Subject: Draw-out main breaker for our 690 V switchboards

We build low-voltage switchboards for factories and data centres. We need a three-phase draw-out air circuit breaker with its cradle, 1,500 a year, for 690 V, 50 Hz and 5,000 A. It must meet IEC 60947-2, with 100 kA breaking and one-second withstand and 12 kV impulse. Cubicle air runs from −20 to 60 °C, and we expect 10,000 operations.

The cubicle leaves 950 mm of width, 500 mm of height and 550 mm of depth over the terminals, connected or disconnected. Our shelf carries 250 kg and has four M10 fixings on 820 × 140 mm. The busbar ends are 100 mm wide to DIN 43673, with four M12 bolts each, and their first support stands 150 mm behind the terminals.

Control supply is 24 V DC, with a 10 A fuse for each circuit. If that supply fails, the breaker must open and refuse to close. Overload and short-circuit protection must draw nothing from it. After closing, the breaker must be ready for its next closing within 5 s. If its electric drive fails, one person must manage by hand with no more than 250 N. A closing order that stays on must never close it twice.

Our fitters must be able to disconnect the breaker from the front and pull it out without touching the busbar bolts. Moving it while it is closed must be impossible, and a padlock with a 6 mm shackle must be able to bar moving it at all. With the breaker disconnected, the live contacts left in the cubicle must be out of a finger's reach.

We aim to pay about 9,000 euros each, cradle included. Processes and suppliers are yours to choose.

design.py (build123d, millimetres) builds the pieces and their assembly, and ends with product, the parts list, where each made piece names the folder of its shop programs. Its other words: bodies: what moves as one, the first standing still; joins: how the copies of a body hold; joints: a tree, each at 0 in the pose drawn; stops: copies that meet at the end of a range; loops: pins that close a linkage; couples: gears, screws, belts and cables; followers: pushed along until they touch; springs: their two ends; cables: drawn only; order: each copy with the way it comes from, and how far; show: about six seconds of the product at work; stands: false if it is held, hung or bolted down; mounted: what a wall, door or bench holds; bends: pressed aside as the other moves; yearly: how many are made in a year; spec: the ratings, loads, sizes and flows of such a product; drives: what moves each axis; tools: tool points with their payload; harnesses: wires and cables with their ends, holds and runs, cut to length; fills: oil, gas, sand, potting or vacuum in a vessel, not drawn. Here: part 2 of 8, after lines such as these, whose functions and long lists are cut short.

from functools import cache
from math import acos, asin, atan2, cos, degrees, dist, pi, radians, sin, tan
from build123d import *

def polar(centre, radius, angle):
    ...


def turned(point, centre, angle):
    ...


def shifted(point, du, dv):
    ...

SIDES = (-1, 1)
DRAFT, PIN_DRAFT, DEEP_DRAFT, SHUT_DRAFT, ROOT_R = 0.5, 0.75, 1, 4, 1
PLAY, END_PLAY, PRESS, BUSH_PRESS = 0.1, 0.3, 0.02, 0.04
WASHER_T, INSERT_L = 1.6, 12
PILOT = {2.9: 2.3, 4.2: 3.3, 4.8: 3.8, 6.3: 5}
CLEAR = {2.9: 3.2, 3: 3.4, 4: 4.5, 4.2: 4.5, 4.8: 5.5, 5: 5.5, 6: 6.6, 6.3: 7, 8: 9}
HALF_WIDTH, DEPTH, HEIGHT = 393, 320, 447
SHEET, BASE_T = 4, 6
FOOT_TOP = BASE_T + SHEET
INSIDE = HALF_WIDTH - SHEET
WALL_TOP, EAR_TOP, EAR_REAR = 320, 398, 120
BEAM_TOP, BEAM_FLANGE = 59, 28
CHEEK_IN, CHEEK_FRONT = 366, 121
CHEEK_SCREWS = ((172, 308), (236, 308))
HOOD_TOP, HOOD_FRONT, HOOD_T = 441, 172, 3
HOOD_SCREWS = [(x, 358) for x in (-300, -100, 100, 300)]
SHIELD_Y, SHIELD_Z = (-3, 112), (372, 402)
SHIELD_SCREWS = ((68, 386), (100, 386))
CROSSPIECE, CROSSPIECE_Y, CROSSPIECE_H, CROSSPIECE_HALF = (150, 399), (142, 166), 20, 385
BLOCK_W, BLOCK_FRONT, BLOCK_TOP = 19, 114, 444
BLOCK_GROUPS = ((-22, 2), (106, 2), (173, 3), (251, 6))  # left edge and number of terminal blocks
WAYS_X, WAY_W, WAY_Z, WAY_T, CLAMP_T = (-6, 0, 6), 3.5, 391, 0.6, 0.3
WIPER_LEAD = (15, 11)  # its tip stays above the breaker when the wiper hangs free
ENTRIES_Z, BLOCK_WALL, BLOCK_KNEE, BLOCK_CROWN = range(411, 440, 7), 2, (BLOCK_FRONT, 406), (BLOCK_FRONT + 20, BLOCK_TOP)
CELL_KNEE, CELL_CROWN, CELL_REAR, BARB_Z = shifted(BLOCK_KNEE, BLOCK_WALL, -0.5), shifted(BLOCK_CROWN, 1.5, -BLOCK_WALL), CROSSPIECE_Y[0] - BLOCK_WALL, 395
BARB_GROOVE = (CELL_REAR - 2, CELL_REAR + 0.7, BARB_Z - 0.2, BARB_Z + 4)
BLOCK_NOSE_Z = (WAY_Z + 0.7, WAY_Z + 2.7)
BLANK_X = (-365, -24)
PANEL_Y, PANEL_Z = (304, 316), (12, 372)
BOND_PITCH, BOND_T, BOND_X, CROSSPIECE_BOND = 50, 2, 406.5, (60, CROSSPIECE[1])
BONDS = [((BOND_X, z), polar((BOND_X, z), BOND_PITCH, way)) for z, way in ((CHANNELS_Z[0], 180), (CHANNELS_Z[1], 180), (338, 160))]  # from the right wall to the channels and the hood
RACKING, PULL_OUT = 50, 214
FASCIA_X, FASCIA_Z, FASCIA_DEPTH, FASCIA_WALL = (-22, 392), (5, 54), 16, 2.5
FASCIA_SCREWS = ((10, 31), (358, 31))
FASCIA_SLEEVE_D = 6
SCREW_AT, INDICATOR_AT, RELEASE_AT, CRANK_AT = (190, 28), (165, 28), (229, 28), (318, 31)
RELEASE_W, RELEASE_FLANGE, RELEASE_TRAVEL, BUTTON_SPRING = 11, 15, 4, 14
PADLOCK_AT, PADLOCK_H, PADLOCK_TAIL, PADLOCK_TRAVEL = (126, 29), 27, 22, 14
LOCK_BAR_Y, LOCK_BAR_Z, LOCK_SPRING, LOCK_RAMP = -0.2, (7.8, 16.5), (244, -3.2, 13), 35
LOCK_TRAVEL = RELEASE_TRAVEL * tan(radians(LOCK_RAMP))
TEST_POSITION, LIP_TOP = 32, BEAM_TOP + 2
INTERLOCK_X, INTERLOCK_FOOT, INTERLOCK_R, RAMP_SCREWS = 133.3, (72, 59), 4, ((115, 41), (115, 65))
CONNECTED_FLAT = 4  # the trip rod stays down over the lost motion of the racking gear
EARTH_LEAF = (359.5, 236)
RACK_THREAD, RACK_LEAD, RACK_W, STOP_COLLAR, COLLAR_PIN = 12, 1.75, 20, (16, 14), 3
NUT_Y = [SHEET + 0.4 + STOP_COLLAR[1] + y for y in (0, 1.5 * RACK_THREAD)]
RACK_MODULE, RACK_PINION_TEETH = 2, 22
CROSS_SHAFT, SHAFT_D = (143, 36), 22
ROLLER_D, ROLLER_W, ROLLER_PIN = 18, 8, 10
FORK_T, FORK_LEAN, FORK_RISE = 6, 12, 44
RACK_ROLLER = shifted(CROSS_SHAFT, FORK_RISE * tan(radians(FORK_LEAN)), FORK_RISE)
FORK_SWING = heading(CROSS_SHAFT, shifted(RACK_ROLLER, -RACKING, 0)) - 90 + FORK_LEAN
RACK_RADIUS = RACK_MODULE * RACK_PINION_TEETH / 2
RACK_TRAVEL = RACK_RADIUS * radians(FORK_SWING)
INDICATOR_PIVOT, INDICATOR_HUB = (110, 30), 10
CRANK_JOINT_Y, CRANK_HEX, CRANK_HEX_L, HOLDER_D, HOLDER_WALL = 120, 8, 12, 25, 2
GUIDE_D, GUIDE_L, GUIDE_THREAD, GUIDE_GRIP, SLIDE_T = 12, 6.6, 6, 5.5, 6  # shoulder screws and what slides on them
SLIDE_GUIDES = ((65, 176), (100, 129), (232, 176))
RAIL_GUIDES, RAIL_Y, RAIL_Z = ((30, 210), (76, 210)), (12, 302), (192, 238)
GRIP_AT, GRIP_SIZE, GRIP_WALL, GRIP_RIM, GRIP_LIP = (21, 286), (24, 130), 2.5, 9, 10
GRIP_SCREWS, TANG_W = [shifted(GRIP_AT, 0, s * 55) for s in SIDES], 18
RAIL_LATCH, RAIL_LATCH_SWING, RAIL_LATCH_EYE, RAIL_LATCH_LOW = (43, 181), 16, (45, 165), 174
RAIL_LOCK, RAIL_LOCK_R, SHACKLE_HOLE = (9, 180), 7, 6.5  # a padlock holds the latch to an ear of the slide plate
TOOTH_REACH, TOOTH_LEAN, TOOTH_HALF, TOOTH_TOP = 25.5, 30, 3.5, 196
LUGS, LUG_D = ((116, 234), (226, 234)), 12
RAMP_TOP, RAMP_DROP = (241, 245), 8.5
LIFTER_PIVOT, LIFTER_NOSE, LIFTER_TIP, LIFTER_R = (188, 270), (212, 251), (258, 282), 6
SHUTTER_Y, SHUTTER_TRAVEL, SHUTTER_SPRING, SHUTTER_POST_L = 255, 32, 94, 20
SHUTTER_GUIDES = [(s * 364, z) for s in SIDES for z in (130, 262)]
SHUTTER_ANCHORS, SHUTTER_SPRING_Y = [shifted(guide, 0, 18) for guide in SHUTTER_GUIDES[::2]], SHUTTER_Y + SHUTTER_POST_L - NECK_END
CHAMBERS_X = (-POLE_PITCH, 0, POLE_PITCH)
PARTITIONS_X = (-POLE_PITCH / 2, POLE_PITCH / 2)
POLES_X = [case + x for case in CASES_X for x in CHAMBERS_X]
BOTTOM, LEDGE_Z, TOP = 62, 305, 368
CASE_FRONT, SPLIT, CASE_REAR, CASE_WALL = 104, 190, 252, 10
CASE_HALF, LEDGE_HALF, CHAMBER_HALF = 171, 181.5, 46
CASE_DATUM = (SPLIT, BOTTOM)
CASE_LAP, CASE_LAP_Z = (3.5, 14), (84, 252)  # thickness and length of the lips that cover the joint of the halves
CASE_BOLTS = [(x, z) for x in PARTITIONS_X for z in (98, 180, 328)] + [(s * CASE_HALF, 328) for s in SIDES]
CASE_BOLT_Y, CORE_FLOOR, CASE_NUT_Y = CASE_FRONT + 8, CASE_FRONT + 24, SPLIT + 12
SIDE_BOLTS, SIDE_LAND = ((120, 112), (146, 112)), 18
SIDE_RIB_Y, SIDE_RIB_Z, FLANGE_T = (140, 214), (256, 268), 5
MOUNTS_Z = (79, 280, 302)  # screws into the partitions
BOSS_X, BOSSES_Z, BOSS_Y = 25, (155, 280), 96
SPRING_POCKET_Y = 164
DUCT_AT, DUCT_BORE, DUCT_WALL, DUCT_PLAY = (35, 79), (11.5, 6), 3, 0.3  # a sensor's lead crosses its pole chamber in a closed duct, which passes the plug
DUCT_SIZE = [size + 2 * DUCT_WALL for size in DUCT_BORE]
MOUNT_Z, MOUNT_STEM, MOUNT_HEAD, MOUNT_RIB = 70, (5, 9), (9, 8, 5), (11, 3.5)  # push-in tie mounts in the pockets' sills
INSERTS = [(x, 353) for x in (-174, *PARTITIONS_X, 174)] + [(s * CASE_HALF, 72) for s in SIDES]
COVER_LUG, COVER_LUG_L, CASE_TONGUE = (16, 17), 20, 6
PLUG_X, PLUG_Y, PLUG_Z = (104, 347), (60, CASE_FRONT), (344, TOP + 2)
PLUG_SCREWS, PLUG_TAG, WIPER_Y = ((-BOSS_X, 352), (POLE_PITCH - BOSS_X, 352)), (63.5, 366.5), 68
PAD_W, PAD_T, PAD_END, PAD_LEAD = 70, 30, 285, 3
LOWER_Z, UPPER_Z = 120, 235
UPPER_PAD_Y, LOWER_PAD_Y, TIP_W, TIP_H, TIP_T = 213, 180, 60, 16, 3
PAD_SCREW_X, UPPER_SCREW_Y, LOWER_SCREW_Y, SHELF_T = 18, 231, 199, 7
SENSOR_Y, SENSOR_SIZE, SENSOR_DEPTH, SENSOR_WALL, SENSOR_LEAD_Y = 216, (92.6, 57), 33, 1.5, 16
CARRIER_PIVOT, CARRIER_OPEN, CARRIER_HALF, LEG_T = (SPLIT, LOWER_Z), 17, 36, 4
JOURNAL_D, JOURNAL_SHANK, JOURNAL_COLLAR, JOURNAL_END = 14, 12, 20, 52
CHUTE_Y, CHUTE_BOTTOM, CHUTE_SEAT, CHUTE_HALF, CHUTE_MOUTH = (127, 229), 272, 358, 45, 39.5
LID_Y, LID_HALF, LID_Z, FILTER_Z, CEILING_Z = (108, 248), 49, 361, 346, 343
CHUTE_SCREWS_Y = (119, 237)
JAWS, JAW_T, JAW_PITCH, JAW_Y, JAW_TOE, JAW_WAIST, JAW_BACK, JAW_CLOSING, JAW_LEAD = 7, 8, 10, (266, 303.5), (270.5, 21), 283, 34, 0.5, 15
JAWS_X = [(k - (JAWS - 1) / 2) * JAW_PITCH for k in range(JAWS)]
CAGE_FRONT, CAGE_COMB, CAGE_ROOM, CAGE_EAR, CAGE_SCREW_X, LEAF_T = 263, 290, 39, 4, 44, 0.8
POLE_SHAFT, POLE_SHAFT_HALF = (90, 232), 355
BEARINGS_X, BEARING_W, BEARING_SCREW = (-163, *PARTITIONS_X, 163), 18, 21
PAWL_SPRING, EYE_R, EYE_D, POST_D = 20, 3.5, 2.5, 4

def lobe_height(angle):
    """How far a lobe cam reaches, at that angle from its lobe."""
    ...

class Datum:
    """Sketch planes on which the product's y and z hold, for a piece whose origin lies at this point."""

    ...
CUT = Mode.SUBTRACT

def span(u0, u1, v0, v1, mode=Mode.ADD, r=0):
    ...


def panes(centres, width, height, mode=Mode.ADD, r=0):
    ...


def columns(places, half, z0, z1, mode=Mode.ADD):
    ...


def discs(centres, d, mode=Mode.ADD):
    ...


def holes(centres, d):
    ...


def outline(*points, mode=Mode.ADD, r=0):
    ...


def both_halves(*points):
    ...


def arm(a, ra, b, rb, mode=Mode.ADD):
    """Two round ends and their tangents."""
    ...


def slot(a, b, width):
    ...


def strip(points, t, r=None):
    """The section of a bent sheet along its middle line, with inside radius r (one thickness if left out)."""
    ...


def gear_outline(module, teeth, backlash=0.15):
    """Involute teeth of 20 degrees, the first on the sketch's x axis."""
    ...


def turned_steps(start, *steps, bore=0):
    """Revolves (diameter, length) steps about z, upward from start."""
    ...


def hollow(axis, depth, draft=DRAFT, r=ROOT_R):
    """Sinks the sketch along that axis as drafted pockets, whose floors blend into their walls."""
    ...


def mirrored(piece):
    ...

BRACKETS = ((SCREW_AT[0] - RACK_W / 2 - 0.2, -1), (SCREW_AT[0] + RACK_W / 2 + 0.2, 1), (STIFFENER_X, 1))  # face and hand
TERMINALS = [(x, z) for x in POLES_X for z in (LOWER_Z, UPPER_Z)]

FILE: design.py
@cache
def make_cluster_spring():
    """Bowed leaf between the cage and a row of jaws, with a finger for each"""
    at, t, mid = Datum((PANEL_Y[0], 0)), LEAF_T, sum(JAW_Y) / 2
    low, high, flat, reach = JAW_BACK + t / 2, CAGE_ROOM - t / 2, 3, JAW_Y[1] - mid
    slit, rear_leg = 2.4, Plane((0, mid + flat - at.y, low), (1, 0, 0), (0, low - high - 0.3, reach - flat))
    with BuildPart() as leaf:
        with BuildSketch(at.side(0)):
            strip([(mid - reach, high), (mid - flat, low), (mid + flat, low), (mid + reach, high + 0.3)], t, 4 * t)
        extrude(amount=(JAWS * JAW_PITCH - slit) / 2, both=True)
        with BuildSketch(at.level(JAW_BACK)):
            columns([x + JAW_PITCH / 2 for x in JAWS_X[:-1]], slit / 2, CAGE_FRONT, mid + flat + 2)
        extrude(amount=CAGE_ROOM, mode=CUT)
        with BuildSketch(rear_leg):
            panes([(x + JAW_PITCH / 2, 0) for x in JAWS_X[:-1]], slit, 18, r=1)
        extrude(amount=t, both=True, mode=CUT)
    return leaf.part


@cache
def make_cluster_cage():
    """Holds two rows of jaws and their springs round a stab; a comb keeps the jaws apart"""
    at, face, wall = Datum((PANEL_Y[0], 0)), PANEL_Y[0], 3
    room_w, roof, ledge = PAD_W + 1.6, CAGE_ROOM + END_PLAY, JAW_TOE[1] - JAW_CLOSING - END_PLAY
    with BuildPart() as cage:
        with BuildSketch(at.front(face)):
            RectangleRounded(room_w + 2 * wall, 2 * (roof + wall), wall)
        extrude(amount=face - CAGE_FRONT, taper=DRAFT)
        with BuildSketch(at.front(face)):
            RectangleRounded(2 * CAGE_SCREW_X + 16, 22, 4)
        extrude(amount=CAGE_EAR, taper=DRAFT)
        with BuildSketch(at.front(face)):
            discs([(s * CAGE_SCREW_X, 0) for s in SIDES], CLEAR[6])
        extrude(amount=CAGE_EAR, mode=CUT)
        for places, width, low, high, end in (([0], room_w, -roof, roof, CAGE_COMB),
                                              ([0], room_w, wall - ledge, ledge - wall, CAGE_FRONT),
                                              (JAWS_X, JAW_T + 0.9, -roof, roof, JAW_TOE[0] - 1),
                                              (JAWS_X, JAW_T + 0.9, ledge, roof, JAW_Y[0] - END_PLAY),
                                              (JAWS_X, JAW_T + 0.9, -roof, -ledge, JAW_Y[0] - END_PLAY)):
            with BuildSketch(at.front(face)):
                columns(places, width / 2, low, high)
            extrude(amount=face - end, taper=DRAFT, mode=CUT)
    return cage.part


SHUTTER_DATUM = (SHUTTER_Y, LOWER_Z)
SHUTTER_PINS = [shifted(anchor, 0, SHUTTER_SPRING + POST_D) for anchor in SHUTTER_ANCHORS]


@cache
def make_shutter():
    """Drops over the clusters when the lifters let go of its ears"""
    at, ear = Datum(SHUTTER_DATUM), LIFTER_TIP[1] + LIFTER_R
    half, low, high = 375, 88, 312
    with BuildPart() as shutter:
        with BuildSketch(at.back(SHUTTER_Y)):
            outline(*both_halves((half, low), (half, ear), (INSIDE - 1, ear), (INSIDE - 1, high)), r=3)
            panes(TERMINALS, PAD_W + 8, PAD_T + 4, CUT, r=3)
            holes(SHUTTER_PINS, POST_D)
            for guide in SHUTTER_GUIDES:
                slot(shifted(guide, 0, -1), shifted(guide, 0, SHUTTER_TRAVEL), GUIDE_D + 0.4)
        extrude(amount=SLIDE_T)
    return shutter.part


@cache
def make_shutter_lifter():
    """Its nose rides up the slide plate's ramp"""
    with BuildPart() as lever:
        with BuildSketch(Datum(LIFTER_PIVOT).side(0)):
            arm(LIFTER_PIVOT, 12, LIFTER_TIP, LIFTER_R)
            arm(LIFTER_PIVOT, 12, LIFTER_NOSE, LIFTER_R)
            holes([LIFTER_PIVOT], GUIDE_D + 0.2)
        extrude(amount=SLIDE_T / 2, both=True)
    return lever.part


RAIL_LATCH_POST = polar(RAIL_LATCH_EYE, PAWL_SPRING + POST_D, 225)
RAIL_LATCH_STOP = turned((RAIL_LATCH[0] - 17, RAIL_LATCH_LOW - POST_D / 2), RAIL_LATCH, RAIL_LATCH_SWING)


def latch_tooth(half, low, along=0):
    """Flanks square to the line to the pivot, so that a pull on the rail can't lift the latch."""
    y, z = polar(RAIL_LATCH, TOOTH_REACH, 180 - TOOTH_LEAN)
    return [(along + y + s * half + (level - z) * tan(radians(TOOTH_LEAN)), level) for s, level in ((1, low), (1, TOOTH_TOP), (-1, TOOTH_TOP), (-1, low))]


@cache
def make_slide_plate():
    """Carries a rail through the racking stroke and works the shutter"""
    (ramp_y, top), (pin_y, pin_z) = RAMP_TOP, RACK_ROLLER
    front, rear, low, waist = 20, 298, 112, 138
    with BuildPart() as plate:
        with BuildSketch(Datum(RACK_ROLLER).side(0)):
            outline((front, waist), (80, low), (pin_y - 30, low), (pin_y - 14, pin_z - 14), (pin_y + 14, pin_z - 14), (pin_y + 30, low), (rear, waist),
                    (rear, top - RAMP_DROP), (ramp_y + RAMP_DROP, top - RAMP_DROP), RAMP_TOP, (190, top), (170, 226), (front, 226))
            arm(RAIL_LOCK, RAIL_LOCK_R, shifted(RAIL_LOCK, 20, 0), RAIL_LOCK_R)  # ear for the padlock
            for guide in SLIDE_GUIDES:
                slot(guide, shifted(guide, RACKING, 0), GUIDE_D + 0.2)
            holes([*RAIL_GUIDES, RAIL_LATCH], GUIDE_THREAD)
            holes([RAIL_LATCH_POST, RAIL_LATCH_STOP], POST_D)
            holes([RAIL_LOCK], SHACKLE_HOLE)
            holes([RACK_ROLLER], ROLLER_PIN - PRESS)
        extrude(amount=SLIDE_T / 2, both=True)
    return plate.part


@cache
def make_rail():
    """The breaker's lugs lie in its upper notches; the latch takes one of the lower ones at each end of its travel."""
    with BuildPart() as rail:
        with BuildSketch(Datum(RAIL_GUIDES[0]).side(0)):
            span(*RAIL_Y, *RAIL_Z, r=3)
            arm(GRIP_SCREWS[0], TANG_W / 2, GRIP_SCREWS[1], TANG_W / 2)  # the grip's tang
            slot(RAIL_GUIDES[0], shifted(RAIL_GUIDES[1], PULL_OUT, 0), GUIDE_D + 0.2)
            for lug in LUGS:
                arm(shifted(lug, 0, PLAY), LUG_D / 2 + PLAY, shifted(lug, 0, LUG_D), LUG_D / 2 + 3.5, CUT)
            for along in (0, PULL_OUT):
                outline(*latch_tooth(TOOTH_HALF + 0.6, RAIL_Z[0] - 1, along), mode=CUT)
            holes(GRIP_SCREWS, 4)
        extrude(amount=SLIDE_T / 2, both=True)
    return rail.part


@cache
def make_rail_latch():
    """A thumb on its paddle frees the rail, unless a padlock holds it to the slide plate."""
    paddle, back = (2, 13.5, 158, 189), 184
    with BuildPart() as latch:
        with BuildSketch(Datum(RAIL_LATCH).side(0)):
            span(*paddle, r=3)
            span(paddle[0], RAIL_LATCH[0], RAIL_LATCH_LOW, back)
            outline(*latch_tooth(TOOTH_HALF, back - 1))
            arm(RAIL_LATCH, 10.5, RAIL_LATCH_EYE, 5)
            holes([RAIL_LATCH], GUIDE_D + 0.2)
            holes([RAIL_LATCH_EYE], POST_D)
            holes([RAIL_LOCK], SHACKLE_HOLE)
        extrude(amount=SLIDE_T / 2, both=True)
    return latch.part


@cache
def make_rail_grip():
    """An upright pull on the rail's tang, with a trough for the fingers and a lip that covers the gap to the wall; x = 0 lies on the tang."""
    at, (width, height), wall = Datum(GRIP_AT), GRIP_SIZE, GRIP_WALL
    with BuildPart() as grip:
        with BuildSketch(at.side(0)):
            panes([GRIP_AT], width, height, r=2 * wall)
        extrude(amount=-GRIP_RIM, taper=DEEP_DRAFT)
        with BuildSketch(at.side(-GRIP_RIM)):
            panes([GRIP_AT], width - 2 * wall, height - 2 * wall, r=wall)
        hollow(Axis.X, GRIP_RIM - wall, DEEP_DRAFT)
        fillet(grip.edges().group_by(Axis.X)[0], 0.8)
        with BuildSketch(at.side(0)):
            panes([shifted(GRIP_AT, (wall - width) / 2, 0)], wall, height - 4 * wall)
        extrude(amount=GRIP_LIP, taper=DEEP_DRAFT)
        with BuildSketch(at.side(-wall)):
            discs(GRIP_SCREWS, CLEAR[4])
        extrude(amount=wall, mode=CUT)
    return grip.part


CROSS_SHAFT_HALF = INSIDE - 2 - END_PLAY


@cache
def make_cross_shaft():
    """Turns the racking cams together"""
    journal = (16, HALF_WIDTH - CROSS_SHAFT_HALF)
    with BuildPart() as shaft:
        turned_steps(-HALF_WIDTH, journal, (SHAFT_D, 2 * CROSS_SHAFT_HALF), journal)
        chamfer([shaft.edges().sort_by(Axis.Z)[k] for k in (0, -1)], 0.5)
    return shaft.part


def racking_fork(front, rear):
    """Two prongs of these lengths beside a roller."""
    gap, prong, floor = ROLLER_D / 2 + 0.2, 11, 33
    with BuildPart() as fork:
        with BuildSketch(Datum().side(0)):
            Circle(gap + prong)
            outline((-gap - prong, 0), (gap + prong, 0), (gap + prong, rear - 14), (gap + 4, rear), (gap, rear), (gap, floor + gap),
                    (-gap, floor + gap), (-gap, front), (-gap - 4, front), (-gap - prong, front - 14))
            holes([(0, floor + gap)], 2 * gap)
            holes([(0, 0)], SHAFT_D + PLAY)
        extrude(amount=FORK_T / 2, both=True)
    return fork.part


@cache
def make_racking_cam():
    """Pulls the breaker in; its short front prong dips under the roller in the disconnected position"""
    return racking_fork(53, 64)


@cache
def make_slide_fork():
    """Moves a slide plate with the breaker"""
    return racking_fork(68, 68)


@cache
def make_racking_pinion():
    """Welded to the cross shaft"""
    with BuildPart() as pinion:
        with BuildSketch(Datum().side(0)):
            gear_outline(RACK_MODULE, RACK_PINION_TEETH, 0.3)
            holes([(0, 0)], SHAFT_D + PLAY)
        extrude(amount=RACK_W / 2 - 2, both=True)
    return pinion.part


RACK_DATUM, RACK_GAPS = (NUT_Y[0], SCREW_AT[1]), range(-5, 3)


@cache
def make_rack(gaps=RACK_GAPS):
    """Travelling nut and rack in one"""
    at, (front, rear), m = Datum(RACK_DATUM), NUT_Y, RACK_MODULE
    line, end, toe, nut_z = CROSS_SHAFT[1] - RACK_RADIUS, CROSS_SHAFT[0] + 19, BEAM_FLANGE + 1, (FOOT_TOP + 1, 42)
    shank_end, shank_top = CROSS_SHAFT[0] - 43, SCREW_AT[1] - STOP_COLLAR[0] / 2 - 0.5
    flank = lambda rise: pi * m / 4 + 0.05 + rise * tan(radians(20))
    with BuildPart() as rack:
        with BuildSketch(at.side(0)):
            outline((front, nut_z[0]), (toe, nut_z[0]), (toe, BASE_T + PLAY), (end, BASE_T + PLAY), (end, line + m), (shank_end + 4, line + m), (shank_end, shank_top),
                    (rear, shank_top), (rear, nut_z[1]), (front, nut_z[1]))
            for k in gaps:
                y = CROSS_SHAFT[0] + k * pi * m
                outline(*[(y + u, line + v) for u, v in both_halves((flank(-1.25 * m), -1.25 * m), (flank(m), m))], mode=CUT)
        extrude(amount=RACK_W / 2, both=True)
        with BuildSketch(at.front(rear)):
            discs([(0, SCREW_AT[1])], RACK_THREAD)
        extrude(amount=rear - front, mode=CUT)
    return rack.part


COLLARS_Y = (NUT_Y[0] - STOP_COLLAR[1] / 2, round(NUT_Y[1] + RACK_TRAVEL + PLAY / 2, 1) + STOP_COLLAR[1] / 2)
SCREW_END = COLLARS_Y[1] + STOP_COLLAR[1] / 2 + 1
SCREW_HEAD, SCREW_RELIEF = (18, 12), (9.5, 2.7)  # diameter and length
CRANK_SOCKET, SOCKET_DEPTH, SOCKET_PILOT = 8.2, 8, (8.3, 9.5)


@cache
def make_racking_screw():
    """The head bears on the front beam and takes the crank; a collar at each end of the thread stops the nut."""
    head_l = SCREW_HEAD[1]
    with BuildPart() as screw:
        turned_steps(-SCREW_END, (RACK_THREAD, SCREW_END - SHEET - SCREW_RELIEF[1]), SCREW_RELIEF, (RACK_THREAD, SHEET), SCREW_HEAD)
        chamfer([screw.edges().sort_by(Axis.Z)[k] for k in (0, -1)], 0.5)
        with BuildSketch(Plane.XY.offset(head_l)):
            RegularPolygon(CRANK_SOCKET / 2, 6, major_radius=False)
        extrude(amount=-SOCKET_DEPTH, mode=CUT)
        with BuildSketch(Plane.XY.offset(head_l)):  # pilot and room for the broach's chips
            Circle(SOCKET_PILOT[0] / 2)
        extrude(amount=-SOCKET_PILOT[1], mode=CUT)
        with BuildSketch(Datum().side(0)):  # for the collars' pins
            discs([(0, -y) for y in COLLARS_Y], COLLAR_PIN)
        extrude(amount=RACK_THREAD, both=True, mode=CUT)
    return screw.part


@cache
def make_stop_collar():
    """Screwed on and pinned; the front one also takes the thrust of racking out"""
    with BuildPart() as collar:
        turned_steps(-STOP_COLLAR[1] / 2, STOP_COLLAR, bore=RACK_THREAD)
        with BuildSketch(Datum().side(0)):
            Circle(COLLAR_PIN / 2)
        extrude(amount=STOP_COLLAR[0], both=True, mode=CUT)
    return collar.part


@cache
def make_racking_fascia():
    at, (x0, x1), (z0, z1) = Datum(), FASCIA_X, FASCIA_Z
    wall, face, room, lip_root = FASCIA_WALL, -FASCIA_DEPTH, FASCIA_DEPTH - FASCIA_WALL, 5 - FASCIA_DEPTH
    seams_x, grip_ribs_x, bar_guides_x, rib = (30, 134, 268), (283, 289, 295), (145, 218), 1.6
    spring_x, spring_y, spring_z = LOCK_SPRING
    spring_end = spring_x + BUTTON_SPRING - PLAY
    with BuildPart() as fascia:
        with BuildSketch(at.front(0)):
            span(x0, x1, z0, z1, r=3)
        extrude(amount=FASCIA_DEPTH, taper=1)
        with BuildSketch(at.front(0)):
            span(x0 + wall, x1 - wall, z0 + wall, z1 - wall, r=1)
        extrude(amount=room, taper=1, mode=CUT)
        front, floor = fascia.faces().filter_by(Plane.XZ).sort_by(Axis.Y)[:2]
        fillet(front.edges() + floor.edges(), 0.7)
        with BuildSketch(at.front(-room)):  # bosses, guides of button and lock bar, and the seat of its spring
            discs(FASCIA_SCREWS, 15.2)
            columns([*bar_guides_x, spring_end - 6, spring_end + rib / 2], rib / 2, z0 + 1, LOCK_BAR_Z[1] + 3)
        extrude(amount=-room, taper=DRAFT)
        with BuildSketch(at.front(-room)):
            panes([RELEASE_AT], RELEASE_FLANGE, RELEASE_FLANGE)
        extrude(amount=RELEASE_TRAVEL + 2 - room, taper=DRAFT)
        with BuildSketch(at.level(z1)):
            outline((x0 + 6, lip_root), (INSIDE - 4, lip_root), (INSIDE - 3, 0), (x0 + 5, 0))
        extrude(amount=-wall - 1, mode=CUT)
        with BuildPart():  # the top wall rises to a lip over the beam; its slope lifts the trip rod
            with BuildSketch(at.side(x0)):
                outline((face + 3, z1 - 1), (lip_root, z1 - wall), (-2, BEAM_TOP), (BEAM_FLANGE, BEAM_TOP + 0.3),
                        (BEAM_FLANGE, LIP_TOP - 0.3), (0, LIP_TOP), (-3, LIP_TOP - PLAY))
            extrude(amount=x1 - x0)
            with BuildSketch():
                outline((x0 + 4, face), (INSIDE - 2, face), (INSIDE - 1, 0), (INSIDE - 2, BEAM_FLANGE), (x0 + 4, BEAM_FLANGE), (x0 + 3.5, 0))
            extrude(amount=LIP_TOP + 1, mode=Mode.INTERSECT)
        with BuildSketch(at.front(0)):
            columns(bar_guides_x, rib, LOCK_BAR_Z[0] - PLAY, LOCK_BAR_Z[1] + PLAY)
        extrude(amount=SHEET - 2 * LOCK_BAR_Y, taper=DRAFT, mode=CUT)
        with BuildSketch(at.front(0)):
            panes([(spring_end - 6, spring_z)], 2 * rib, -2 * spring_y)
        extrude(amount=-2 * spring_y, taper=DRAFT, mode=CUT)
        with BuildSketch(at.front(face)):
            discs(FASCIA_SCREWS, 12)
            panes([RELEASE_AT], RELEASE_W + 0.6, RELEASE_W + 0.6)
        extrude(amount=SHEET - FASCIA_DEPTH, taper=DRAFT, mode=CUT)
        with BuildSketch(at.front(0)):
            discs(FASCIA_SCREWS, FASCIA_SLEEVE_D + END_PLAY)
            discs([SCREW_AT], SCREW_HEAD[0] + 1)
            discs([CRANK_AT], 25)
            panes([INDICATOR_AT], 11, 13)
            panes([PADLOCK_AT], SHEET + 0.5, PADLOCK_H + 0.5)
        extrude(amount=FASCIA_DEPTH, mode=CUT)
        with BuildSketch(at.front(face + 1)):
            columns(seams_x, 0.6, z0, z1)
            columns(grip_ribs_x, 1.5, z0 + 7, z1 - 9)
        extrude(amount=1, mode=CUT)
    return fascia.part


INDICATOR_X = BRACKETS[0][0] - SHEET - END_PLAY - SLIDE_T


@cache
def make_position_indicator():
    """A rocker; its tail follows a lobe on the cross shaft and its face shows connected, test or disconnected."""
    at, reach = Datum(INDICATOR_PIVOT), INDICATOR_PIVOT[0] + FASCIA_DEPTH - FASCIA_WALL - 0.5
    tail = shifted(CROSS_SHAFT, 0, -lobe_height(FORK_SWING) - 2)
    knee, face_z, web = (122, 17), (17, 35), 3.5
    with BuildPart() as rocker:
        with BuildSketch(at.side(SLIDE_T)):
            discs([INDICATOR_PIVOT], 2 * reach)
            holes([INDICATOR_PIVOT], 2 * reach - 6)
            span(-FASCIA_DEPTH, 0, *face_z, Mode.INTERSECT)
        extrude(amount=INDICATOR_AT[0] - 6 - INDICATOR_X - SLIDE_T, taper=DRAFT)
        for ends in ((INDICATOR_PIVOT, INDICATOR_HUB - 1, (-8, 25), 3), (INDICATOR_PIVOT, INDICATOR_HUB - 2, knee, 3.2), (knee, 2.8, tail, 2)):
            with BuildSketch(at.side(SLIDE_T)):
                arm(*ends)
            extrude(amount=-web, taper=DRAFT)
        with BuildSketch(at.side(SLIDE_T)):
            discs([INDICATOR_PIVOT], 2 * INDICATOR_HUB)
        extrude(amount=-SLIDE_T, taper=1)
        with BuildSketch(at.side(0)):
            discs([INDICATOR_PIVOT], GUIDE_D + 0.3)
        extrude(amount=SLIDE_T, mode=CUT)
    return rocker.part


@cache
def make_release_button():
    at, flange = Datum(), -RELEASE_TRAVEL
    with BuildPart() as button:
        with BuildSketch(at.front(flange)):
            Rectangle(RELEASE_FLANGE, RELEASE_FLANGE)
        extrude(amount=2)
        with BuildSketch(at.front(flange - 2)):
            Rectangle(RELEASE_W, RELEASE_W)
        extrude(amount=FASCIA_DEPTH + flange - 1, taper=DRAFT)
        with BuildSketch(at.front(flange)):
            Circle(3.5)
        extrude(amount=BUTTON_SPRING - RELEASE_TRAVEL, taper=DRAFT, mode=CUT)
    return button.part


LOCK_WEDGE = [polar((RELEASE_AT[0] + RELEASE_FLANGE / 2, -RELEASE_TRAVEL), reach, 90 + LOCK_RAMP) for reach in (-4, 8)]  # (x, y)
BLADE_FOOT, BLADE_T = (11, 22), 1  # from the screw's axis


@cache
def make_lock_bar(ramp=True):
    at, (low, high), (screw_x, z), end = Datum(), LOCK_BAR_Z, SCREW_AT, LOCK_SPRING[0]
    tab, under_tab, wedge = PADLOCK_AT[0] - SHEET / 2 - 0.2, PADLOCK_AT[1] - PADLOCK_H / 2 - 1, RELEASE_AT[0] + RELEASE_FLANGE / 2
    with BuildPart() as bar:
        with BuildSketch(at.front(LOCK_BAR_Y)):
            outline((tab - 6, low), (end, low), (end, z + 4), (wedge - 4, z + 4), (wedge - 4, high), (screw_x + BLADE_FOOT[1], high), (screw_x + BLADE_FOOT[1], z + 4),
                    (screw_x + BLADE_FOOT[0], z + 4), (screw_x + BLADE_FOOT[0], high), (tab + 8, high), (tab + 8, under_tab), (tab, under_tab), (tab, PADLOCK_TAIL + 3), (tab - 6, PADLOCK_TAIL + 3))
        extrude(amount=SHEET)
        if ramp:
            with BuildSketch(at.level(high)):
                outline(*LOCK_WEDGE, (LOCK_WEDGE[1][0], LOCK_WEDGE[0][1]))
            extrude(amount=z, mode=CUT)
    return bar.part


@cache
def make_socket_blade():
    """Welded to the lock bar, it reaches over the racking screw's head"""
    (near, far), foot, face = BLADE_FOOT, LOCK_BAR_Y - SHEET - BLADE_T / 2, -SCREW_HEAD[1] - 0.25 - BLADE_T / 2
    with BuildPart() as blade:
        with BuildSketch():
            strip([(far, foot), (near, foot), (near, face), (CRANK_SOCKET / 2 + 0.9 - round(LOCK_TRAVEL, 1), face)], BLADE_T)
        extrude(amount=4, both=True)
    return blade.part


PADLOCK_PIN = (SHEET + PADLOCK_TRAVEL + POST_D / 2, PADLOCK_TAIL + 10)


@cache
def make_padlock_tab():
    at, face, half, tail = Datum(), -FASCIA_DEPTH, PADLOCK_H / 2, PADLOCK_TAIL - PADLOCK_AT[1]
    with BuildPart() as tab:
        with BuildSketch(at.side(0)):
            span(face - 3, face, -half - 2, half + 2, r=1)
            span(face, 0, -half, half)
            span(0, PADLOCK_PIN[0] + 7, tail, half)
            span(2 * LOCK_BAR_Y - SHEET - 0.2, 0.2, -half, tail + 3.5, CUT)  # the lock bar passes here
            holes([(face + 5, s * 6) for s in SIDES], SHACKLE_HOLE)
            holes([shifted(PADLOCK_PIN, 0, -PADLOCK_AT[1])], POST_D - PRESS)
        extrude(amount=SHEET / 2, both=True)
    return tab.part


@cache
def make_trip_ramp():
    """Lifts the trip rod wherever the breaker is not in the connected or the test position"""
    at, connected, mid = Datum(), INTERLOCK_FOOT[0], BASE_T + SHEET / 2
    low, test, front, rear, knee = INTERLOCK_FOOT[1] - INTERLOCK_R, connected - TEST_POSITION, BEAM_FLANGE + 0.5, connected + 5, FOOT_TOP + 2 * SHEET
    rise = LIP_TOP - low
    with BuildPart() as ramp:
        with BuildSketch(at.side(0)):
            outline((front, knee), (rear, knee), (rear, low), (connected - CONNECTED_FLAT, low), (connected - CONNECTED_FLAT - rise, LIP_TOP), (test + 3 + rise, LIP_TOP), (test + 3, low),
                    (test - 3, low), (test - 3 - rise, LIP_TOP), (front, LIP_TOP))
        extrude(amount=SHEET / 2, both=True)
        with BuildSketch(at.front(rear)):
            strip([(0, knee), (0, mid), (-28, mid)], SHEET)
        extrude(amount=rear - front)
        with BuildSketch(at.level(BASE_T)):
            discs([shifted(p, -INTERLOCK_X, 0) for p in RAMP_SCREWS], CLEAR[6])
        extrude(amount=SHEET, mode=CUT)
    return ramp.part


@cache
def make_earth_leaf():
    """Wipes the breaker's support flange in all three positions"""
    at, y, foot, crest = Datum((EARTH_LEAF[1], BASE_T)), EARTH_LEAF[1], BASE_T + LEAF_T / 2, BOTTOM + 2 - LEAF_T / 2 + 0.3
    with BuildPart() as leaf:
        with BuildSketch(at.side(0)):
            strip([(y + 8, foot), (y - 10, foot), (y - 48, crest), (y - 53, crest), (y - 58, crest - 4)], LEAF_T, 2)
        extrude(amount=6, both=True)
        with BuildSketch(at.level(BASE_T)):
            discs([(0, y)], CLEAR[6])
        extrude(amount=LEAF_T, mode=CUT)
    return leaf.part


@cache
def make_crank_holder():
    """Tube behind the front beam"""
    with BuildPart() as tube:
        turned_steps(0, (HOLDER_D, 60), bore=HOLDER_D - 2 * HOLDER_WALL)
    return tube.part


CRANK_BAR, CRANK_BAR_END, CRANK_GRIP_D, CRANK_GRIP_L, CRANK_LAP, CRANK_RIVET = (5, 12), -16, 24, 42, -1.2, 5


@cache
def make_crank_grip():
    at = Datum()
    with BuildPart() as grip:
        with BuildSketch(at.front(0)):
            Circle(CRANK_GRIP_D / 2)
        extrude(amount=FASCIA_DEPTH + 3, taper=1)
        fillet(grip.edges().sort_by(Axis.Y)[0], 3)
        with BuildSketch(at.back(0)):
            Circle(10.3)
        extrude(amount=CRANK_GRIP_L, taper=PIN_DRAFT)
        with BuildSketch(at.front(CRANK_GRIP_L)):
            span(CRANK_LAP - CRANK_BAR[0], CRANK_LAP, -CRANK_BAR[1] / 2, CRANK_BAR[1] / 2)
        extrude(amount=CRANK_GRIP_L - CRANK_BAR_END, mode=CUT)
        with BuildSketch(at.front(CRANK_GRIP_L)):  # cored beside the arm
            outline((0.5, -7.7), (4.5, -6.6), (7.6, -2.5), (7.6, 2.5), (4.5, 6.6), (0.5, 7.7), r=2)
        hollow(Axis.Y, CRANK_GRIP_L - CRANK_BAR_END)
    return grip.part


@cache
def make_crank_arm():
    """Moulded into the grip"""
    with BuildPart() as bar:
        with BuildSketch(Datum().side(CRANK_LAP)):
            span(CRANK_BAR_END, CRANK_JOINT_Y, -CRANK_BAR[1] / 2, CRANK_BAR[1] / 2)
            discs([(CRANK_JOINT_Y, 0)], CRANK_BAR[1])
            holes([(CRANK_JOINT_Y, 0)], CRANK_RIVET)
        extrude(amount=-CRANK_BAR[0])
    return bar.part


@cache
def make_crank_key():
    """A flat bar with a hexagon at its end; it folds along the arm"""
    at, heel, length = Datum(), 7, 72
    with BuildPart() as key:
        with BuildSketch(at.front(heel)):
            Rectangle(CRANK_HEX, CRANK_BAR[1])
        extrude(amount=length - CRANK_HEX_L)
        with BuildSketch(at.back(heel - length)):
            RegularPolygon(CRANK_HEX / 2, 6, major_radius=False, rotation=30)
        extrude(amount=CRANK_HEX_L)
        with BuildSketch(at.side(0)):
            Circle((CRANK_RIVET + PLAY) / 2)
        extrude(amount=5, both=True, mode=CUT)
    return key.part


CHEEK_DATUM, TONGUE_Y, TONGUE_Z = (CHEEK_FRONT, WALL_TOP), (160, 248), 299


@cache
def make_hood_cheek_right():
    """A tray, open inward, on top of the side wall; x = 0 is its inner rim."""
    at, wall, width = Datum(CHEEK_DATUM), 3, HALF_WIDTH - CHEEK_IN
    seat, socket = INSIDE - CHEEK_IN, CROSSPIECE_HALF - CHEEK_IN
    tongue_t, socket_l = 11, 15
    middle, bar_w = (sum(CROSSPIECE_Y) / 2, CROSSPIECE[1]), CROSSPIECE_Y[1] - CROSSPIECE_Y[0]
    rim = lambda w: ((CHEEK_FRONT + w, WALL_TOP + w), (DEPTH - w, WALL_TOP + w), (DEPTH - w, HEIGHT - w), (CHEEK_FRONT + 10 + w / 2, HEIGHT - w), (CHEEK_FRONT + w, HEIGHT - 12 - w / 3))
    with BuildPart() as cheek:
        with BuildSketch(at.side(0)):
            outline(*rim(0), r=4)
        extrude(amount=width, taper=DRAFT)
        with BuildSketch(at.side(0)):
            outline(*rim(wall), r=1.5)
        hollow(Axis.X, width - wall)
        with BuildSketch(at.side(seat)):  # tongue behind the wall
            span(*TONGUE_Y, TONGUE_Z, WALL_TOP + wall)
        extrude(amount=-wall)
        with BuildSketch(at.side(seat)):
            discs(CHEEK_SCREWS, 11)
        extrude(amount=-tongue_t, taper=1)
        with BuildSketch(at.side(width - wall)):  # socket for the cross-piece
            panes([middle], bar_w + 2 * wall, CROSSPIECE_H + 2 * wall)
        extrude(amount=-socket_l, taper=1)
        with BuildSketch(at.side(width - wall - socket_l)):
            panes([middle], bar_w + 0.5, CROSSPIECE_H + 0.5)
        extrude(amount=socket_l, taper=DRAFT, mode=CUT)
        with BuildSketch(at.side(width - wall)):
            discs([CROSSPIECE], 17.5)
        extrude(amount=socket + wall - width, taper=1)
        with BuildSketch(at.side(width)):
            discs([CROSSPIECE], 13)
        extrude(amount=-SHEET, taper=1, mode=CUT)
        with BuildSketch(at.side(0)):
            discs([CROSSPIECE], CLEAR[4.8])
            discs(CHEEK_SCREWS, PILOT[4.8])
        extrude(amount=width, mode=CUT)
    return cheek.part


@cache
def make_hood_cheek_left():
    return mirrored(make_hood_cheek_right())


HOOD_DATUM = (HOOD_FRONT, HOOD_TOP)


@cache
def make_hood():
    """Covers the arc chutes and lets their gas out at the rear."""
    at, mid, rear = Datum(HOOD_DATUM), HOOD_T / 2, PANEL_Y[1]
    vents = [(x + k * 16, 403) for x in POLES_X for k in range(-2, 3)]
    with BuildPart() as hood:
        with BuildSketch(at.side(0)):
            strip([(HOOD_FRONT + mid, SHIELD_Z[0] + 12), (HOOD_FRONT + mid, HOOD_TOP - mid), (rear + mid, HOOD_TOP - mid), (rear + mid, 345)], HOOD_T)
        extrude(amount=CHEEK_IN - END_PLAY, both=True)
        with BuildSketch(at.back(rear)):
            discs(HOOD_SCREWS, CLEAR[4.8])
            panes(vents, 8, 44, r=3)
        extrude(amount=HOOD_T, mode=CUT)
        for y, bond in ((rear, BONDS[-1][1]), (HOOD_FRONT, CROSSPIECE_BOND)):
            with BuildSketch(at.front(y + HOOD_T)):
                discs([bond], 4)
            extrude(amount=HOOD_T, mode=CUT)
    return hood.part

@cache
def make_crosspiece():
    """Extruded bar on which the terminal blocks clip."""
    at, (front, rear), z = Datum(CROSSPIECE), CROSSPIECE_Y, CROSSPIECE[1]
    half, wall = CROSSPIECE_H / 2, 2
    with BuildPart() as bar:
        with BuildSketch(at.side(0)):
            span(front, rear, z - half, z + half, r=0.4)
            span(front + wall, rear - wall, z - half + wall, z + half - wall, CUT, r=1)
            span(front + 1, CROSSPIECE[0], z - wall, z + wall)
            discs([CROSSPIECE], 8.5)
            holes([CROSSPIECE], PILOT[4.8])
            span(CROSSPIECE[0], CROSSPIECE[0] + 6, z - 1, z + 1, CUT)
        extrude(amount=CROSSPIECE_HALF, both=True)
        with BuildSketch(at.front(rear)):  # for the screw that bonds it to the hood
            discs([CROSSPIECE_BOND], CLEAR[5])
        extrude(amount=rear - front, mode=CUT)
    return bar.part


def crosspiece_clip():
    """Two barbed arms round the cross-piece"""
    (front, rear), z, half, t, barb = CROSSPIECE_Y, CROSSPIECE[1], CROSSPIECE_H / 2, 2, 0.7
    arm_points = [(front - t, half + t), (rear + 3, half + t), (rear + 3, half + 0.5), (rear + PLAY, half - barb), (rear + PLAY, half), (front, half)]
    outline(*[(y, z + v) for y, v in arm_points], *[(y, z - v) for y, v in arm_points[::-1]])


@cache
def make_control_contact():
    """One end wipes the breaker's plug; the other stands as a flag in its cell of the terminal block, held by a barb"""
    at, t, half = Datum(CROSSPIECE), WAY_T, WAY_W / 2
    wiper, front, rear, root, top = PLUG_Z[1] + t / 2 - 0.3, BLOCK_FRONT + 10, CELL_REAR - 0.6, WAY_Z + 3 * t, CELL_CROWN[1] - 0.2
    with BuildPart() as contact:
        with BuildSketch(at.side(0)):
            strip([(WIPER_Y - WIPER_LEAD[0], wiper + WIPER_LEAD[1]), (WIPER_Y - 1, wiper), (WIPER_Y + 1, wiper), (BLOCK_FRONT - 10, WAY_Z), (front - 1, WAY_Z)], t, 3 * t)
        extrude(amount=half, both=True)
        with BuildSketch(at.level(WAY_Z)):
            span(-half, half - 3 * t, front - 1, front)
        extrude(amount=t / 2, both=True)
        with BuildSketch(at.front(rear)):
            strip([(-half, WAY_Z), (half - t / 2, WAY_Z), (half - t / 2, root)], t, 2 * t)
        extrude(amount=rear - front)
        with BuildSketch(at.side(half - t)):
            outline((front, root), (rear, root), (rear, BARB_Z), (CELL_REAR + 0.4, BARB_Z), (rear, BARB_Z + 3), (rear, top), (CELL_CROWN[0] + 0.5, top), (front, ENTRIES_Z[1]))
        extrude(amount=t)
    return contact.part


@cache
def make_wire_clamp():
    """A tongue behind each wire entry presses the wire on the contact's flag; the top entry is for a probe"""
    at, t, back = Datum(CROSSPIECE), CLAMP_T, -WAY_W / 2
    root, width, floor, knee = CELL_REAR - 6, 4.5, WAY_Z + WAY_T / 2, shifted(CELL_KNEE, 0.3, 0)
    top = ENTRIES_Z[-2] + width / 2
    with BuildPart() as clamp:
        with BuildSketch(at.side(back)):
            outline((knee[0], floor), (root, floor), (root, top), (root - 2.3, top), knee)
        extrude(amount=t)
        with BuildSketch(*[at.level(z) for z in ENTRIES_Z[:-1]]):
            strip([(back + t / 2, root - 1), (back + t / 2, root + 1), (WAY_W / 2 - WAY_T - 0.12, root + 5)], t, 4 * t)
        extrude(amount=width / 2, both=True)
    return clamp.part


@cache
def make_terminal_block():
    """Three control circuits, each in a cell that is open below, with the wire entries in its sloping face."""
    at, wall, low, half = Datum(CROSSPIECE), BLOCK_WALL, CROSSPIECE[1] - CROSSPIECE_H / 2 - 2, BLOCK_W / 2 - PLAY
    rear, roof, cell_w, cell_z = HOOD_FRONT - 2, CROSSPIECE[1] + CROSSPIECE_H / 2 + 5, 4.3, 403
    with BuildPart() as block:
        with BuildSketch(at.side(-half)):
            outline((BLOCK_FRONT, low), (CROSSPIECE_Y[0], low), (CROSSPIECE_Y[0], roof), (rear, roof), (rear, BLOCK_TOP), BLOCK_CROWN, BLOCK_KNEE)
            crosspiece_clip()
            span(SHIELD_Y[1] - 4, CELL_KNEE[0], *BLOCK_NOSE_Z)  # a nose in the shield's notch keeps it in line with the plug
        extrude(amount=2 * half, taper=DRAFT)
        with BuildSketch(at.side(half)):
            span(CROSSPIECE_Y[0], rear - wall, roof + wall, BLOCK_TOP - wall, r=1)
        hollow(Axis.X, wall - 2 * half, r=wall / 4)
        with BuildPart(mode=CUT):  # the cells
            with BuildSketch(at.level(cell_z)):
                columns(WAYS_X, cell_w / 2, CELL_KNEE[0] + 0.2, CELL_REAR - 0.2)
            extrude(amount=CELL_CROWN[1] - cell_z, taper=DRAFT)
            with BuildSketch(at.side(0)):
                outline(CELL_KNEE, CELL_CROWN, (CELL_KNEE[0], BLOCK_TOP))
            extrude(amount=half, both=True, mode=CUT)
        with BuildSketch(at.level(low)):
            columns([0], WAYS_X[-1] + cell_w / 2 + 0.2, CELL_KNEE[0], CELL_REAR)
        extrude(amount=cell_z - low, taper=DRAFT, mode=CUT)
        with BuildSketch(at.level(low)):  # the contacts leave here
            columns(WAYS_X, WAY_W / 2 + 0.15, BLOCK_FRONT - 1, CELL_KNEE[0] + 1)
        extrude(amount=WAY_Z + WAY_T / 2 - low, taper=DRAFT, mode=CUT)
        with BuildSketch(at.side(half)):  # groove for their barbs
            span(*BARB_GROOVE)
        extrude(amount=1.5 - 2 * half, taper=DRAFT, mode=CUT)
        with BuildPart(mode=CUT):
            with BuildSketch(at.front(CELL_REAR)):
                panes([(x, z) for x in WAYS_X for z in ENTRIES_Z], WAY_W, 4)
            extrude(amount=CELL_REAR - BLOCK_FRONT)
            with BuildSketch(at.side(0)):
                outline(CELL_KNEE, CELL_CROWN, (BLOCK_FRONT, BLOCK_TOP), BLOCK_KNEE)
            extrude(amount=half, both=True, mode=Mode.INTERSECT)
    return block.part


@cache
def make_terminal_blank():
    """Profile that closes the unused half of the cross-piece."""
    at, t = Datum(CROSSPIECE), 2
    face, lip, groove, stem = 126, 412, (431, 435), CROSSPIECE_Y[0]
    with BuildPart() as blank:
        with BuildSketch(at.side(0)):
            span(stem - t, stem, CROSSPIECE[1], HOOD_TOP - 1)
            outline((face, groove[1]), (face + t, groove[1]), (face + 5, HOOD_TOP - t), (HOOD_FRONT - 1, HOOD_TOP - t), (HOOD_FRONT - 1, HOOD_TOP), (face + 4, HOOD_TOP))
            span(face, stem, groove[0] - t, groove[0])
            span(face, face + t, lip, groove[0])
            crosspiece_clip()
        extrude(amount=BLANK_X[1] - BLANK_X[0])
    return blank.part


SHIELD_DATUM, SHIELD_NOTCH, NOTCH_EASE, SHIELD_BOSS = (SHIELD_Y[0], SHIELD_Z[0]), 22, 1.5, 11


@cache
def make_terminal_shield():
    at, (front, rear), (low, top) = Datum(SHIELD_DATUM), SHIELD_Y, SHIELD_Z
    wall, rib, boss, ribs_x = 3, 1.3, SHIELD_BOSS, (-260, -130, 60, 158, 240)
    with BuildPart() as shield:
        with BuildSketch(at.level(low)):
            span(-INSIDE, INSIDE, front, rear)
        extrude(amount=top - low, taper=DRAFT)
        fillet(shield.edges().group_by(Axis.Z)[-1].sort_by(Axis.Y)[0], 6)
        for left, right in zip([wall - INSIDE, *(x + rib / 2 for x in ribs_x)], [*(x - rib / 2 for x in ribs_x), INSIDE - wall]):
            with BuildSketch(at.level(low)):  # ribs and screw bosses
                span(left, right, front + wall, rear - wall, r=wall / 2)
            hollow(Axis.Z, top - low - wall, r=wall / 4)
        with BuildSketch(at.level(top - wall)):
            panes([(s * (INSIDE - 1 - boss / 2), y) for s in SIDES for y, _ in SHIELD_SCREWS], boss, 10)
        extrude(amount=SHIELD_SCREWS[0][1] - 5 - top + wall, taper=DRAFT)
        with BuildSketch(at.level(low)):  # the control contacts come in here
            for x, count in BLOCK_GROUPS:
                span(x - NOTCH_EASE, x + count * BLOCK_W + NOTCH_EASE, rear - wall - 2, rear + 2)
        extrude(amount=SHIELD_NOTCH, taper=SHUT_DRAFT, mode=CUT)
        for s in SIDES:
            with BuildSketch(at.side(s * INSIDE)):
                discs(SHIELD_SCREWS, PILOT[4.8])
            extrude(amount=-s * (boss - 1), mode=CUT)
            with BuildSketch(at.side(s * INSIDE)):  # the bosses are cored behind the wall's ears
                for y, z in SHIELD_SCREWS:
                    columns([y], 2.8, z + 5, EAR_TOP)
            extrude(amount=-s * (boss - 1), taper=1, mode=CUT)
    return shield.part


# ---------------------------------------------------------------- cases and covers

CASE_OUTLINE = both_halves((CASE_HALF, BOTTOM), (CASE_HALF, LEDGE_Z), (LEDGE_HALF, LEDGE_Z), (LEDGE_HALF, TOP))
FLOOR_Z, DUCT_END = BOTTOM + CASE_WALL, SENSOR_Y - 1
REBATE_Y, REBATE_Z, REBATE_DEPTH = (SPLIT - CASE_LAP[1] - 0.4, SPLIT + 1), shifted(CASE_LAP_Z, -0.5, 0.5), CASE_LAP[0] + 2 * PLAY


def partition_cores(half):
    """The hollows of the partitions and lifting edges, through which the case bolts run."""
    for z0, z1 in ((80, 150), (170, 244), (264, 346)):
        columns(PARTITIONS_X, half, z0 - half, z1 + half)
    columns([s * CASE_HALF for s in SIDES], half, 318 - half, 346 + half)


def deep_cores():
    """Between the screws they reach on to the end wall."""
    for z0, z1 in ((108, 153), (190, 247), (261, 272)):
        columns(PARTITIONS_X, 3.7, z0, z1)


def case_blank(plane, depth, rib_length):
    """What both halves share: outline, lifting edges, support ribs, seats for the lids and pockets for the carriers' journals."""
    at = Datum(CASE_DATUM)
    with BuildPart() as blank:
        with BuildSketch(plane):
            outline(*CASE_OUTLINE)
        extrude(amount=depth, taper=DRAFT)
        with BuildSketch(at.level(TOP)):
            columns(CHAMBERS_X, LID_HALF + 1, CASE_FRONT - 1, CASE_REAR + 1)
        extrude(amount=CHUTE_SEAT - TOP, taper=2, mode=CUT)
        with BuildSketch(plane):
            span(-CASE_HALF - FLANGE_T, CASE_HALF + FLANGE_T, *SIDE_RIB_Z)
        extrude(amount=rib_length, taper=DRAFT)
        with BuildSketch(plane):  # square lands for flange and spacer
            panes([(s * (CASE_HALF - 2), SIDE_BOLTS[0][1]) for s in SIDES], 4, SIDE_LAND)
        extrude(amount=depth - 4)
        for x in CHAMBERS_X:
            with BuildSketch(at.side(x)):
                discs([CARRIER_PIVOT], JOURNAL_D + 0.2)
            extrude(amount=JOURNAL_END + 0.5, both=True, mode=CUT)
    return blank.part


@cache
def make_middle_case():
    """Three pole chambers behind the wall that carries the mechanism"""
    at, depth = Datum(CASE_DATUM), SPLIT - CASE_FRONT
    pocket_top, pocket_rear, window_half, window_z = 130, SPRING_POCKET_Y, 13, (181, 250)
    chamber_steps = ((FLOOR_Z, TOP, pocket_rear + 8), (pocket_top + CASE_WALL, TOP, CHUTE_Y[0] - 1), (pocket_top + CASE_WALL, CEILING_Z, CASE_FRONT + CASE_WALL))
    bosses = [(x + s * BOSS_X, z) for z in BOSSES_Z[::-1] for x in CHAMBERS_X[::2] for s in SIDES][:-1]  # none behind the motor's gear
    shaft_y, shaft_z = POLE_SHAFT
    ducts, duct_root = [shifted(DUCT_AT, x, 0) for x in CHAMBERS_X], pocket_rear + 7
    with BuildPart() as case:
        add(case_blank(at.front(SPLIT), depth, SPLIT - SIDE_RIB_Y[0]))
        for z0, z1, end in chamber_steps:
            with BuildSketch(at.front(SPLIT)):
                columns(CHAMBERS_X, CHAMBER_HALF, z0, z1)
            extrude(amount=SPLIT - end, taper=DRAFT, mode=CUT)
        with BuildSketch(at.front(SPLIT)):
            partition_cores(4.5)
        extrude(amount=SPLIT - CORE_FLOOR, taper=DRAFT, mode=CUT)
        with BuildSketch(at.front(CORE_FLOOR)):
            deep_cores()
        extrude(amount=CORE_FLOOR - CASE_FRONT - CASE_WALL, taper=1, mode=CUT)
        with BuildSketch(at.front(CASE_FRONT + COVER_LUG_L)):  # lugs for the lower cover screws
            panes(INSERTS[-2:], *COVER_LUG)
        extrude(amount=COVER_LUG_L, taper=DRAFT)
        with BuildSketch(at.back(CASE_FRONT)):  # the middle pocket takes the closing spring
            columns(CHAMBERS_X, CHAMBER_HALF, FLOOR_Z, pocket_top)
        extrude(amount=pocket_rear - CASE_FRONT, taper=DRAFT, mode=CUT)
        with BuildSketch(at.front(pocket_rear + 1)):  # ribs over the tie mounts' holes
            panes([(x, FLOOR_Z) for x in CHAMBERS_X], MOUNT_RIB[0] + 1, 2 * MOUNT_RIB[1] + 1, r=2)
        extrude(amount=pocket_rear + 1 - CASE_FRONT, taper=DRAFT)
        with BuildSketch(at.front(duct_root)):  # ducts for the sensors' leads: they lie on the floor, and reach on through the rear case's wall
            panes([shifted(p, 0, -DUCT_SIZE[1] / 2) for p in ducts], DUCT_SIZE[0], DUCT_SIZE[1] / 2 + DUCT_WALL)
        extrude(amount=duct_root - SPLIT, taper=DRAFT)
        with BuildSketch(at.front(duct_root)):
            panes(ducts, *DUCT_SIZE, r=DUCT_WALL + 1)
        extrude(amount=duct_root - DUCT_END, taper=DRAFT)
        for end in (pocket_rear - 1, DUCT_END + 1):
            with BuildSketch(at.front(SPLIT)):
                panes(ducts, *DUCT_BORE, r=1.5)
            extrude(amount=SPLIT - end, taper=-DRAFT, mode=CUT)
        with BuildSketch(at.back(CASE_FRONT)):  # relief for the cranks' hubs
            span(BEARINGS_X[0], BEARINGS_X[-1], shaft_z - 20, shaft_z + 20)
        extrude(amount=4, taper=DRAFT, mode=CUT)
        with BuildSketch(at.back(CASE_FRONT)):
            columns(CHAMBERS_X, window_half, *window_z)
        extrude(amount=CASE_WALL + 1, taper=3, mode=CUT)
        with BuildSketch(at.front(CASE_FRONT + 4)):  # saddles of the pole shaft
            panes([(x, shaft_z) for x in BEARINGS_X], BEARING_W - 4, 2 * BEARING_SCREW + 16)
        extrude(amount=CASE_FRONT + 4 - shaft_y, taper=DRAFT)
        with BuildSketch(at.side(0)):
            discs([POLE_SHAFT], SHAFT_D + 0.2)
        extrude(amount=LEDGE_HALF, both=True, mode=CUT)
        with BuildSketch(at.front(CASE_FRONT)):
            discs(bosses, 13)
        extrude(amount=CASE_FRONT - BOSS_Y, taper=2)
        for y, places, screw, hole_depth in (
                (shaft_y, [(x, shaft_z + s * BEARING_SCREW) for x in BEARINGS_X for s in SIDES], 6.3, 20),
                (BOSS_Y, bosses, 4.8, 15),
                (CASE_FRONT, [(x, z) for x in PARTITIONS_X for z in MOUNTS_Z], 6.3, 25),
                (CASE_FRONT, PLUG_SCREWS, 4.8, 15)):
            with BuildSketch(at.front(y)):
                discs(places, PILOT[screw] + 0.3)
            extrude(amount=-hole_depth, taper=PIN_DRAFT, mode=CUT)
        for y, places, d, hole_depth, draft in (
                (CASE_FRONT, INSERTS, 8, INSERT_L, 0),
                (CASE_FRONT, [(x, z) for x in PARTITIONS_X for z in (163, 315)], 8, 18, 2),  # core out the knots between the screws
                (CASE_FRONT, CASE_BOLTS, 12, CASE_BOLT_Y - CASE_FRONT, PIN_DRAFT),
                (CASE_FRONT, CASE_BOLTS, CLEAR[6] + 0.6, 25, PIN_DRAFT),
                (CASE_FRONT, [(x, MOUNT_Z) for x in CHAMBERS_X], MOUNT_STEM[0], MOUNT_STEM[1] + 1, 0)):
            with BuildSketch(at.front(y)):
                discs(places, d)
            extrude(amount=-hole_depth, taper=draft, mode=CUT)
        for s in SIDES:
            with BuildSketch(at.side(s * (CASE_HALF - CASE_WALL))):  # flat seat for the nuts
                span(CASE_FRONT, SIDE_BOLTS[1][0] + 10, SIDE_BOLTS[1][1] - 9, SIDE_BOLTS[1][1] + 9)
            extrude(amount=-s, mode=CUT)
        with BuildSketch(at.level(CHUTE_SEAT)):
            discs([(x, CHUTE_SCREWS_Y[0]) for x in CHAMBERS_X], PILOT[4.8])
        extrude(amount=FILTER_Z + 1 - CHUTE_SEAT, mode=CUT)
        for s in SIDES:
            with BuildSketch(at.side(s * CASE_HALF)):
                discs(SIDE_BOLTS, CLEAR[8])
            extrude(amount=-s * (CASE_WALL + 2), mode=CUT)
            with BuildSketch(at.side(s * CASE_HALF)):  # takes the rear case's lip
                span(*REBATE_Y, *REBATE_Z)
            extrude(amount=-s * REBATE_DEPTH, taper=DEEP_DRAFT, mode=CUT)
    return case.part


PAD_SCREWS_X, KEY_HOLE = [x + s * PAD_SCREW_X for x in CHAMBERS_X for s in SIDES], 12
SHELVES = ((LOWER_Z - PAD_T / 2, SPLIT, SENSOR_Y - 8, LOWER_SCREW_Y), (UPPER_Z - PAD_T / 2, UPPER_PAD_Y + 7, CASE_REAR - CASE_WALL, UPPER_SCREW_Y))  # top, front, rear, screws
